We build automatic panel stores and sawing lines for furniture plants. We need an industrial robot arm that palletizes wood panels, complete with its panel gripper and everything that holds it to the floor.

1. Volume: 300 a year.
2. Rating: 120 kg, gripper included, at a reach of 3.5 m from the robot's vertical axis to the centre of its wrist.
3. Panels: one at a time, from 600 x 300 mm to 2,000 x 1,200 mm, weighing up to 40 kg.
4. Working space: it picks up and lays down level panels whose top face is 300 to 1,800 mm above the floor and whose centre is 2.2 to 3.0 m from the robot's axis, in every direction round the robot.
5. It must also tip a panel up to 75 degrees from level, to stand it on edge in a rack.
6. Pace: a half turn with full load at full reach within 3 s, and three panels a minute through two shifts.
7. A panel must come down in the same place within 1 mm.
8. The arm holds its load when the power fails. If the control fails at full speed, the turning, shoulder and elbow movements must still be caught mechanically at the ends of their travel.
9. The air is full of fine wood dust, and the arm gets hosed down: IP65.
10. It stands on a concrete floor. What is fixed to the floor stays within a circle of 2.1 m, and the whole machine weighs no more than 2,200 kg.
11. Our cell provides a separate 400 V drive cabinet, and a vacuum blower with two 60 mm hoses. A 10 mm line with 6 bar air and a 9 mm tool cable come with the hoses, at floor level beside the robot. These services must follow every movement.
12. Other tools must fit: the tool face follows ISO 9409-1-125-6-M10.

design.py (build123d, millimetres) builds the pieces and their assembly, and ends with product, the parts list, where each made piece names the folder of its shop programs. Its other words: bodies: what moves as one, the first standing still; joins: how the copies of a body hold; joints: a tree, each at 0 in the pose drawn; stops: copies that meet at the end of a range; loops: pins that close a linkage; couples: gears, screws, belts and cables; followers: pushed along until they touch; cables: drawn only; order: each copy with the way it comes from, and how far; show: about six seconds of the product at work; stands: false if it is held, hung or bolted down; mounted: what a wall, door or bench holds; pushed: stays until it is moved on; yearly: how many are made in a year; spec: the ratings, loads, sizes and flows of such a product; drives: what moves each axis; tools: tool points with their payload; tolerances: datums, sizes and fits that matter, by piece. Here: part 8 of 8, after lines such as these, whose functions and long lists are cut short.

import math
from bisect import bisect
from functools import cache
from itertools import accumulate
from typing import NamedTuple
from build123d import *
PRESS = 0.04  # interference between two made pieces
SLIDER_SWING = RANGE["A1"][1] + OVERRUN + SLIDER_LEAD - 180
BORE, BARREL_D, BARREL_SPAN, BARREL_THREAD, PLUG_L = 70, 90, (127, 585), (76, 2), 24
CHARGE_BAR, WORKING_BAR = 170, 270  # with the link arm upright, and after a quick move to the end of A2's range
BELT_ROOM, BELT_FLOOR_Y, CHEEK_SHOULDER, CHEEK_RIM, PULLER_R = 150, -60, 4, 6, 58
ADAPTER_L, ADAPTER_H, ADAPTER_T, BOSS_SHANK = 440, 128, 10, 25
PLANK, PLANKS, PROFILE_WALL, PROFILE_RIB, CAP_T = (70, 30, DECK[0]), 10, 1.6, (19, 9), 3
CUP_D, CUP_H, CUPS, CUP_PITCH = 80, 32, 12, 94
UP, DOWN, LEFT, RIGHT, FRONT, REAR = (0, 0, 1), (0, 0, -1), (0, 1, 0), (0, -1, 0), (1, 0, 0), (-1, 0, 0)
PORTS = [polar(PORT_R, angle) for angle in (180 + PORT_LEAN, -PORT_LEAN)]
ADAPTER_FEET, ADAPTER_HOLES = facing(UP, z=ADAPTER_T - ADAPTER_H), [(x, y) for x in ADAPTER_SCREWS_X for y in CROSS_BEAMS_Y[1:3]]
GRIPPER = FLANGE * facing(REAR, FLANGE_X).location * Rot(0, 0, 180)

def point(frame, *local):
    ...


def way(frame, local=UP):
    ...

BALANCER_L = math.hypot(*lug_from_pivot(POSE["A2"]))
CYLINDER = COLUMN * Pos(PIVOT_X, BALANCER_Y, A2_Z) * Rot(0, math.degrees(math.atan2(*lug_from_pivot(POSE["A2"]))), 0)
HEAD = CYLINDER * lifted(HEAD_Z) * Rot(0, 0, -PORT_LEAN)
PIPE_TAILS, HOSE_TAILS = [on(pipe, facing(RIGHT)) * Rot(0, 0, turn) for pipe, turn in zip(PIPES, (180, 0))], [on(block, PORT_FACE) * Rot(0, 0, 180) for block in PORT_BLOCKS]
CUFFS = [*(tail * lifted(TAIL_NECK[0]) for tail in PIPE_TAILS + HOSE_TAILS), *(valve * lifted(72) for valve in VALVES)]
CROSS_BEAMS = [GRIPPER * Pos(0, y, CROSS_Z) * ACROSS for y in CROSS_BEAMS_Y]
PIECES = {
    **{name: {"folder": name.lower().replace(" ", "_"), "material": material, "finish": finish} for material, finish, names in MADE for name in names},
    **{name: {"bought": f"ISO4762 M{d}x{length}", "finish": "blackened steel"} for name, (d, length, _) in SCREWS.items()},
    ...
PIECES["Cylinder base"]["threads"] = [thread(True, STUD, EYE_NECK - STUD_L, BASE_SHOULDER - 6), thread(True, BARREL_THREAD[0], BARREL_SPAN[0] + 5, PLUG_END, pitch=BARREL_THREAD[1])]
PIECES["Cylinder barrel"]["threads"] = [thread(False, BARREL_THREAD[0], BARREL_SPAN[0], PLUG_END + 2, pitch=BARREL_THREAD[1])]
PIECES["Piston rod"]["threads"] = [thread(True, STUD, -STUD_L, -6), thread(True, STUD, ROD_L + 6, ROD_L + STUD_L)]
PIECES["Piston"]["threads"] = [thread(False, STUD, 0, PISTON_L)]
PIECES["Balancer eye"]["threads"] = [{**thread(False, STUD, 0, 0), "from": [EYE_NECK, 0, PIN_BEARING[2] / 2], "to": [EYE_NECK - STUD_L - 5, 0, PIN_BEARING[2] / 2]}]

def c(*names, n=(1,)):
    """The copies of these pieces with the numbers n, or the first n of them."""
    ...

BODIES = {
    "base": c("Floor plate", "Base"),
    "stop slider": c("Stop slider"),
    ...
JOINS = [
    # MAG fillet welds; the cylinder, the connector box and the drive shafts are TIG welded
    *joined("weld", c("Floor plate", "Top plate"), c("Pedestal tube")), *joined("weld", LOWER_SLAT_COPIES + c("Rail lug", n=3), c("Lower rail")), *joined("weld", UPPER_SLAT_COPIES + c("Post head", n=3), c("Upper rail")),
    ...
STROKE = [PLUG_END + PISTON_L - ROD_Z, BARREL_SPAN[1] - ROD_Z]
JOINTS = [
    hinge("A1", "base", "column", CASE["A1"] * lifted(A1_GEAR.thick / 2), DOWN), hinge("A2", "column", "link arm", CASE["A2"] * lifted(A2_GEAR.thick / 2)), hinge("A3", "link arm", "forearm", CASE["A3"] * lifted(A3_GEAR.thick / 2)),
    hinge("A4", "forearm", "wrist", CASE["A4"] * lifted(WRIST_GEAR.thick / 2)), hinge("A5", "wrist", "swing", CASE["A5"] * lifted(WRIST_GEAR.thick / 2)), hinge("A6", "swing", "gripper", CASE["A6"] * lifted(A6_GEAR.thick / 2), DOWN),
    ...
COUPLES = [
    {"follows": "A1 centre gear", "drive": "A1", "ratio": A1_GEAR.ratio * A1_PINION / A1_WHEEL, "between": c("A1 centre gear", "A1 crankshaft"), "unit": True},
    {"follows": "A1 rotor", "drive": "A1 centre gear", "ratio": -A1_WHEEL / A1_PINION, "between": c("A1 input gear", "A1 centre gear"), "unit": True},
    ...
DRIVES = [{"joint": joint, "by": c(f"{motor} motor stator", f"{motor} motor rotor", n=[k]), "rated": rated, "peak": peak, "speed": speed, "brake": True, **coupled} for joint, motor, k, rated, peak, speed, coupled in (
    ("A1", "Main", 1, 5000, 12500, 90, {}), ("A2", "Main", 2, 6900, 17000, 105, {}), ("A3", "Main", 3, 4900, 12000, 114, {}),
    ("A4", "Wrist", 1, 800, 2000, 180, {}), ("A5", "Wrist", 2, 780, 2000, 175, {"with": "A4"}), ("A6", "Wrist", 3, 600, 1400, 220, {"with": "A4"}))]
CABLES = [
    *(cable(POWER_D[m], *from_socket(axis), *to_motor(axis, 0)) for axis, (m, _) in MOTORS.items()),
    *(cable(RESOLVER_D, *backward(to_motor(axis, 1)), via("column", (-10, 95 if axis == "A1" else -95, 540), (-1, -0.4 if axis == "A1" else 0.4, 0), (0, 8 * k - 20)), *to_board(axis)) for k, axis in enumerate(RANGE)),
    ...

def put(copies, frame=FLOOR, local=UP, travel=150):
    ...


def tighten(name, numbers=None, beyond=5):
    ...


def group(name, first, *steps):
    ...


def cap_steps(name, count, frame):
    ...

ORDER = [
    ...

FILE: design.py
    group("gripper", c("Centre beam"), *(put([plank], local=DOWN, travel=40) for plank in c("Deck plank", n=PLANKS)), put(c("Vacuum beam", n=2), travel=60), tighten("Plank screw"),
          *cap_steps("Deck rim", 2, CROSS_BEAMS[0]), *cap_steps("Centre beam cap", 2, GRIPPER), *cap_steps("Side beam cap", 4, GRIPPER),
          put(c("Cross beam", n=4), travel=60), tighten("Cross beam screw"), *cap_steps("Cross beam cap", 8, CROSS_BEAMS[0]),
          put(c("Tie bar", "Cable duct"), travel=60), tighten("Tie bar screw"), tighten("Duct screw"), put(["Cross beam cap-9"], GRIPPER, RIGHT, 20), put(["Cross beam cap-10"], GRIPPER, LEFT, 20),
          put(c("Port block", "Sensor block", n=2)), tighten("Block screw"), put(c("Hose tail", n=2), GRIPPER, REAR, 30), put(c("Hose clamp", n=2) + c("Adapter dowel", "Adapter diamond pin"), travel=20),
          put(c("Vacuum pipe"), GRIPPER, RIGHT, 300), put(["Vacuum pipe-2"], GRIPPER, LEFT, 300), put(c("Vacuum valve", n=2), GRIPPER, FRONT, 40), tighten("Valve screw"),
          *(put([f"Pipe tail-{k + 1}"], tail, UP, 30) for k, tail in enumerate(PIPE_TAILS)), *(put([f"Hose cuff-{k + 1}"], cuff, UP, 45) for k, cuff in enumerate(CUFFS)),
          put(c("Suction cup", n=PLANKS * CUPS), local=DOWN, travel=20)),
    put(["@gripper"], local=DOWN, travel=250), *(step for k in range(1, len(ADAPTER_HOLES) + 1) for step in (put([f"Adapter washer-{k}"], travel=ADAPTER_H + 20), tighten("Adapter screw", [k], ADAPTER_H))),
]

product = {
    "name": "Shelf-mounted six-axis industrial robot arm for palletizing panels, with pedestal and vacuum gripper",
    "yearly": 300,
    "pieces": PIECES,
    "bodies": BODIES,
    "joins": JOINS,
    "joints": JOINTS,
    "stops": [{"joint": "balancer stroke", "at": at, "between": c("Piston", end)} for at, end in zip(STROKE, ("Cylinder base", "Cylinder head"))]
    + [{"joint": "stop slider", "at": at, "between": c("Stop slider", "Base")} for at in (0, 2 * SLIDER_SWING)],
    "followers": [{"joint": "stop slider", "between": c("Stop slider", "A1 buffer"), "pushed": True}],
    "loops": [{"between": ["balancer rod", "link arm"], "at": point(CYLINDER, 0, 0, BALANCER_L), "axis": way(CYLINDER, LEFT)}],
    "couples": COUPLES,
    "drives": DRIVES,
    "tools": [{"on": "Tool flange-1", "at": point(GRIPPER), "payload_kg": 120}],
    # Supply, all from the cabinet, whose two-channel stop circuit cuts the drives and drops the brakes:
    #   400 V three-phase from drives 1 to 3, 22 A rated and 64 A peak: motor socket, one 4 x 4 + 2 x 1 mm2 cable each to the A1, A2 and A3 motors
    #   400 V three-phase from drives 4 to 6, 7 A rated and 20 A peak: motor socket, one 4 x 1.5 + 2 x 0.5 mm2 cable each to the A4, A5 and A6 motors
    #   protective earth: one core of each motor cable to that motor's case, and 10 mm2 from the motor socket to screws of their own in base and link arm, and on to the forearm; 16 mm2 from the base's foot to the cabinet
    #   24 V 6 A from the brake outputs: motor socket, the pair in each motor cable to that motor's brake
    #   24 V 0.3 A and RS-485: data socket, data cable to the resolver board
    #   5 V 8 kHz excitation from the resolver board: one cable of three screened pairs to each of the six resolvers
    #   24 V 1 A and field bus for the tool: through the chain to the valve island, and on to the gripper's valves and sensor blocks
    "cables": CABLES,
    "order": ORDER,
    "show": [{"move": {"A2": 2, "A3": 2, "A5": -4}, "seconds": 0.6}, {"move": {"A2": -8, "A3": -14, "A5": 22}, "seconds": 0.9},
             {"move": {"A1": 140, "A2": 8, "A3": -30, "A5": 22, "A6": -50}, "seconds": 2.1}, {"move": {"A2": 42, "A3": -32, "A5": -10}, "seconds": 1},
             {"move": {"A1": 70, "A2": 0, "A3": -45, "A4": 45, "A5": 20}, "seconds": 1.2}, {"move": {"A1": 0, "A2": 0, "A3": 0, "A4": 0, "A5": 0, "A6": 0}, "seconds": 1.3}],
    "stands": False,
    "tolerances": {name: {"general": "ISO 2768-mK", "features": [{"at": at, "d": d, "size": size}]} for name, at, d, size in (
        ("Swing housing", [0, BELT_FLOOR_Y, 0], BELT_ROOM, "H7"), ("Cheek plate", [0, 0, -BELT_FLOOR_Y], BELT_ROOM + PRESS, [0, PRESS]))},
    "mounted": c("Floor plate") + c("Trough post", n=3),
    "spec": {"grams": 1830000, "volts": 400, "watts": 7000, "ip": 65, "mates": [["Tool flange-1", "PCD 125"]],
             "flows": [{"of": "oil", "bar": WORKING_BAR, "in": point(HEAD, *PORTS[0], 25), "out": point(CYLINDER, 27, 0, BARREL_SPAN[1] - 10), "bore": 5}]},
}
